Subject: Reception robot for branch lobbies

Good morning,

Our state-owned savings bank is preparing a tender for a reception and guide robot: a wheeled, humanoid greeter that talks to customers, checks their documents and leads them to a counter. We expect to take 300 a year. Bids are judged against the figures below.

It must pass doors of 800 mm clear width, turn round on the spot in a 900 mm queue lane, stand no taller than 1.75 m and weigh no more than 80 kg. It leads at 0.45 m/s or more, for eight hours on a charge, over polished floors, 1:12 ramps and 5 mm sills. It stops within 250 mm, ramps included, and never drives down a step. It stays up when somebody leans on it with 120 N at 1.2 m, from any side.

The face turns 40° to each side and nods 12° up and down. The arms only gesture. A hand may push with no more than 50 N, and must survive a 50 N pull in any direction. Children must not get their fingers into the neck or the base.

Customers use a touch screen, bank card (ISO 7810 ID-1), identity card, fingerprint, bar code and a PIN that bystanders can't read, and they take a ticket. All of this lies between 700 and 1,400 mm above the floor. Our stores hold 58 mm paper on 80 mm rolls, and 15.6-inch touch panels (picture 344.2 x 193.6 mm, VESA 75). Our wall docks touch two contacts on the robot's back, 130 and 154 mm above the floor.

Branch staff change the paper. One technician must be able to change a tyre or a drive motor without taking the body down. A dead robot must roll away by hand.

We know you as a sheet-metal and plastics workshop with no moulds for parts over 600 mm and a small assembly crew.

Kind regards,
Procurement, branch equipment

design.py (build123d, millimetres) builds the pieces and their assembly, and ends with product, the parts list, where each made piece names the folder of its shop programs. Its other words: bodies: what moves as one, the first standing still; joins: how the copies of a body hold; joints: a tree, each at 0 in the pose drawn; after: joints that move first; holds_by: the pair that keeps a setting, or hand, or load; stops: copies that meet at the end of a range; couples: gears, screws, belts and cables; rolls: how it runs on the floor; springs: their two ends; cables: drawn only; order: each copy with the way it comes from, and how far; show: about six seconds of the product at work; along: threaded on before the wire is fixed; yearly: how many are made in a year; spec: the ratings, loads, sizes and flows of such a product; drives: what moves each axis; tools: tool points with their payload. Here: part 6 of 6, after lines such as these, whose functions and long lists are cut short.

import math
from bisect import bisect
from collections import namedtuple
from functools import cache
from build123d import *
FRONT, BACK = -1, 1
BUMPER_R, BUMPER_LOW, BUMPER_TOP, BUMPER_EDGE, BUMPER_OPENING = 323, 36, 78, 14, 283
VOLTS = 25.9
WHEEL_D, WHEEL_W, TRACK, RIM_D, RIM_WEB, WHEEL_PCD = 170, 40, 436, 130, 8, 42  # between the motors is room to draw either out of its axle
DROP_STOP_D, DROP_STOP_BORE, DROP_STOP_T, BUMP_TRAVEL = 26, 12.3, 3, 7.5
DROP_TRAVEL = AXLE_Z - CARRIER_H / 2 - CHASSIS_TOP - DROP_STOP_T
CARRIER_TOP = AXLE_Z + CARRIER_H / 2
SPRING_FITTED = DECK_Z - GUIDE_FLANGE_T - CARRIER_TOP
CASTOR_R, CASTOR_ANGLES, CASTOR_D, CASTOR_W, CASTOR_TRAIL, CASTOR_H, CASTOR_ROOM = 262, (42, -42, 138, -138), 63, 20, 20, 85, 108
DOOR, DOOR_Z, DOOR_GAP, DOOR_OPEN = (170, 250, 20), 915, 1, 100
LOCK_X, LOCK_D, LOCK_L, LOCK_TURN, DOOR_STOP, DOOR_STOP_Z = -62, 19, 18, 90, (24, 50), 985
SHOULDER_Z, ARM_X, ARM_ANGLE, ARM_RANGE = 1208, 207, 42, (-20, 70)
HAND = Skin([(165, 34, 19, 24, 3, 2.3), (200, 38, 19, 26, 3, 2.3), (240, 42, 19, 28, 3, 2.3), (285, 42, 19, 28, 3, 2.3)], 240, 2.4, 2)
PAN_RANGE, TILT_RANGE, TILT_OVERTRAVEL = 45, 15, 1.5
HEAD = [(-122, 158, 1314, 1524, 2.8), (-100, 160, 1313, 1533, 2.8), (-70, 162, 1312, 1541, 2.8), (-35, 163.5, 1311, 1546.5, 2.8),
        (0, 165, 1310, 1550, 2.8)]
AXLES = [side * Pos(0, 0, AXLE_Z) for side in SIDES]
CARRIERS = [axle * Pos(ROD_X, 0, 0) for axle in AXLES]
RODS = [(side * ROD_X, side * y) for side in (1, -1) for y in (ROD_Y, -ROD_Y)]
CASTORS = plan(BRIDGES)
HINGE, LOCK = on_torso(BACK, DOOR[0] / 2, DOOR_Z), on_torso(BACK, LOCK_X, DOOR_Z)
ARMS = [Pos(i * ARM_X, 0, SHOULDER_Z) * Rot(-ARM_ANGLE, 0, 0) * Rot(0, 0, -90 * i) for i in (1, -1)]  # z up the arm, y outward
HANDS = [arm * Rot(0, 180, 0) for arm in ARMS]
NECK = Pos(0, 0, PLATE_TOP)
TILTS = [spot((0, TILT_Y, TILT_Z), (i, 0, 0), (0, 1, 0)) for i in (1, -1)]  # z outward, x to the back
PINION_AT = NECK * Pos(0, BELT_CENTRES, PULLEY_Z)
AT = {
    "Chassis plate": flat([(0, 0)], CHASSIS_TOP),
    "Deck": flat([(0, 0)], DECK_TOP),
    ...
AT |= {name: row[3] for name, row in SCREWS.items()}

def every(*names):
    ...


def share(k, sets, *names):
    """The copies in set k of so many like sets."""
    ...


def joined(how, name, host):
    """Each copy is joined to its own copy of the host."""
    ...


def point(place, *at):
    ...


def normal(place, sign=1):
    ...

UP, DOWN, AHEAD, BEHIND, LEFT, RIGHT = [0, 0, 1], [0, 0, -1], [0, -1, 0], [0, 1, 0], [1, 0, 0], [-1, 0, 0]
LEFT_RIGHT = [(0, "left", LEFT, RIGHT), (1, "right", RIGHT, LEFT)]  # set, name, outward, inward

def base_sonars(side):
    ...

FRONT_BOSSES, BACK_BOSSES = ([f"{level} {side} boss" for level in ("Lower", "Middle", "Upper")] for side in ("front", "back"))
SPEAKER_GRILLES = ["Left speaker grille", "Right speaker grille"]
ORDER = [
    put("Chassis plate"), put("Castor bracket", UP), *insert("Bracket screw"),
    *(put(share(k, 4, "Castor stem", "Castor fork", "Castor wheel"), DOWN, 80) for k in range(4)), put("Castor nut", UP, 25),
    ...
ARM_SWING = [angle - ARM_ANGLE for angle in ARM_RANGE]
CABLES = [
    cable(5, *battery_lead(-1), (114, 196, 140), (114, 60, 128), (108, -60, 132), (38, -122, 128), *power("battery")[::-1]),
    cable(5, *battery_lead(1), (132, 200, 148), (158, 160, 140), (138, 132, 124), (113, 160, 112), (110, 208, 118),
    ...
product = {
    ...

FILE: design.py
    "joins": [
        *(join for name, host in [
            ("Upper bush", "Wheel carrier"), ("Lower bush", "Wheel carrier"), ("Wheel inner ring", "Wheel axle"),
            ("Shoulder inner ring", "Shoulder shaft"), ("Pan inner ring", "Pan spindle"),
            ("Tilt outer ring", "Yoke"), ("Drop stop", "Guide rod"), ("Cage nut", "Module cage"),
            ("Screen bracket nut", "Screen bracket"), ("Stop finger", "Pan spindle"),
        ] for join in joined("press", name, host)),
        *([nut, shelf, "press"] for k, shelf in enumerate(every("Lower shelf", "Middle shelf", "Upper shelf"))
          for nut in share(k, 3, "Clinch nut", "Shelf nut")),
        # the brass inserts are set with heat and hold by their knurls
        *joined("press", "Contact insert", "Contact block"),
        *([insert, shell, "press"] for k in (0, 1) for j, shell in enumerate(share(k, 2, "Outer arm shell", "Outer hand shell"))
          for insert in share(2 * k + j, 4, "Arm insert")),
        *([insert, boss, "press"] for insert, boss in zip(every("Boss insert"), every(*FRONT_BOSSES))),
        *(join for names, host in [
            (["Cover lap"], "Base cover"), (["Dock receiver", "Contact block"], "Rear base cover"),
            (["Battery pad"], "Battery"), (["Screen bezel"], "Chest display"),
            (["Face window", "Microphone cover", "Ear pod"], "Head front"),
            ([*FRONT_BOSSES, "Skirt sonar", "Range sensor", "Left light strip", "Right light strip", *SPEAKER_GRILLES, "Seam strip"], "Front shell"),
            ([*BACK_BOSSES, "Door stop", "Hinge leaf"], "Back shell"), (["Door leaf"], "Rear door"), (["Left light tape"], "Left light strip"),
            (["Right light tape"], "Right light strip"),
            (["Yoke bush"], "Yoke"), (["Arc magnet"], "Arm spine"), (["Microphone gasket"], "Microphone array"),
        ] for name in names for join in joined("glue", name, host)),
        *([sonar, cover, "glue"] for side, cover in ((FRONT, "Base cover-1"), (BACK, "Rear base cover-1")) for sonar in base_sonars(side)),
        *([speaker, grille, "glue"] for speaker, grille in zip(every("Speaker"), every(*SPEAKER_GRILLES))),
        *joined("rests", "Paper roll", "Printer"),
    ],
    "joints": [
        *({"name": f"{side} suspension", "type": "slide", "on": "body", "moves": f"{side} carrier", "at": point(CARRIERS[k]), "axis": UP,
           "range": [-DROP_TRAVEL, BUMP_TRAVEL]}
          for k, side, *_ in LEFT_RIGHT),
        *({"name": f"{side} wheel", "type": "hinge", "on": f"{side} carrier", "moves": f"{side} wheel", "at": point(AXLES[k], TRACK / 2, 0, 0),
           "axis": LEFT} for k, side, *_ in LEFT_RIGHT),
        *({"name": f"castor swivel {k + 1}", "type": "hinge", "on": "body", "moves": f"castor fork {k + 1}", "at": [x, y, CASTOR_H - 10], "axis": UP}
          for k, (x, y) in enumerate(CASTORS)),
        *({"name": f"castor wheel {k + 1}", "type": "hinge", "on": f"castor fork {k + 1}", "moves": f"castor wheel {k + 1}", "at": point(place),
           "axis": LEFT} for k, place in enumerate(AT["Castor wheel"])),
        *({"name": f"{side} shoulder", "type": "hinge", "on": "body", "moves": f"{side} arm", "at": point(ARMS[k]), "axis": RIGHT, "range": ARM_SWING}
          for k, side, *_ in LEFT_RIGHT),
        {"name": "head pan", "type": "hinge", "on": "body", "moves": "neck", "at": point(NECK), "axis": UP, "range": [-PAN_RANGE, PAN_RANGE]},
        {"name": "pan rotor", "type": "hinge", "on": "body", "moves": "pan rotor", "at": point(PINION_AT), "axis": UP},
        {"name": "head tilt", "type": "hinge", "on": "neck", "moves": "head", "at": point(TILTS[0]), "axis": LEFT,
         "range": [-TILT_RANGE, TILT_RANGE]},
        {"name": "door", "type": "hinge", "on": "body", "moves": "door", "at": point(HINGE, 0, 0, 4), "axis": list(-Plane(HINGE).y_dir),
         "range": [0, DOOR_OPEN], "after": {"lock": LOCK_TURN}, "holds_by": "hand"},
        {"name": "lock", "type": "hinge", "on": "door", "moves": "lock", "at": point(LOCK), "axis": normal(LOCK), "range": [0, LOCK_TURN],
         "holds_by": ["Lock plug-1", "Lock barrel-1"]},
    ],
    "stops": [
        *({"joint": f"{side} suspension", "at": at, "between": [f"Wheel carrier-{k + 1}", share(k, 2, stop)[0]]}
          for k, side, *_ in LEFT_RIGHT for at, stop in ((-DROP_TRAVEL, "Drop stop"), (BUMP_TRAVEL, "Spring guide"))),
        {"joint": "door", "at": 0, "between": ["Rear door-1", "Door stop-1"]},
        {"joint": "door", "at": DOOR_OPEN, "between": ["Door leaf-1", "Hinge leaf-1"]},
    ],
    "couples": [{"follows": "pan rotor", "drive": "head pan", "between": ["Pan pinion-1", "Pan pulley-1"], "belt": "Pan belt-1"}],
    "springs": [{"copy": f"Wheel spring-{k + 1}", "from": [f"{'left' if x > 0 else 'right'} carrier", [x, y, CARRIER_TOP]],
                 "to": ["body", [x, y, CARRIER_TOP + SPRING_FITTED]]} for k, (x, y) in enumerate(RODS)],
    "rolls": {"along": AHEAD, "wheels": [[f"{side} wheel", f"Tyre-{k + 1}"]
                                         for k, side, *_ in LEFT_RIGHT] + [[f"castor wheel {k + 1}", f"Castor wheel-{k + 1}"]
                                             for k in range(len(CASTORS))]},
    "drives": [
        *({"joint": f"{side} wheel", "by": share(k, 2, "Wheel motor", "Wheel motor shaft"), "rated": 5, "peak": 10, "speed": 360, "brake": True}
          for k, side, *_ in LEFT_RIGHT),
        *({"joint": f"{side} shoulder", "by": share(k, 2, "Shoulder motor", "Shoulder motor shaft"), "rated": 6, "peak": 7, "speed": 45}
          for k, side, *_ in LEFT_RIGHT),
        {"joint": "head pan", "by": ["Pan motor-1", "Pan rotor-1"], "rated": 1.5, "peak": 1.7, "speed": 60},
        {"joint": "head tilt", "by": ["Tilt servo-1", "Servo shaft-1"], "rated": 2, "peak": 4, "speed": 40},
    ],
    "tools": [{"on": f"Outer hand shell-{k + 1}", "at": point(hand, 0, 0, HAND.rows[-1][0]), "payload_kg": 0}
              for k, hand in enumerate(HANDS)],  # the arms only gesture
    "cables": CABLES,
    "order": ORDER,
    "show": [
        {"move": {"roll": 400, "left shoulder": -ARM_ANGLE, "right shoulder": -ARM_ANGLE}, "seconds": 1.5},
        {"move": {"head tilt": TILT_RANGE}, "seconds": 0.6},
        {"light": True, "seconds": 0.4},
        {"move": {"head tilt": -5, "head pan": 40, "left shoulder": ARM_SWING[1]}, "seconds": 1.6},
        {"move": {"head pan": -PAN_RANGE, "head tilt": TILT_RANGE, "left shoulder": 0, "right shoulder": ARM_SWING[1]}, "seconds": 1.6},
        {"move": {"roll": 900, "head pan": 0, "head tilt": 0, "right shoulder": 0}, "seconds": 1.5},
    ],
    "spec": {"size": [2 * BUMPER_R, 2 * BUMPER_R, HEAD[-1][3]], "grams": 70000,
             "volts": VOLTS, "watts": 100, "run_hours": 8, "mates": [["Screen plate-1", "VESA 75"]]},
}
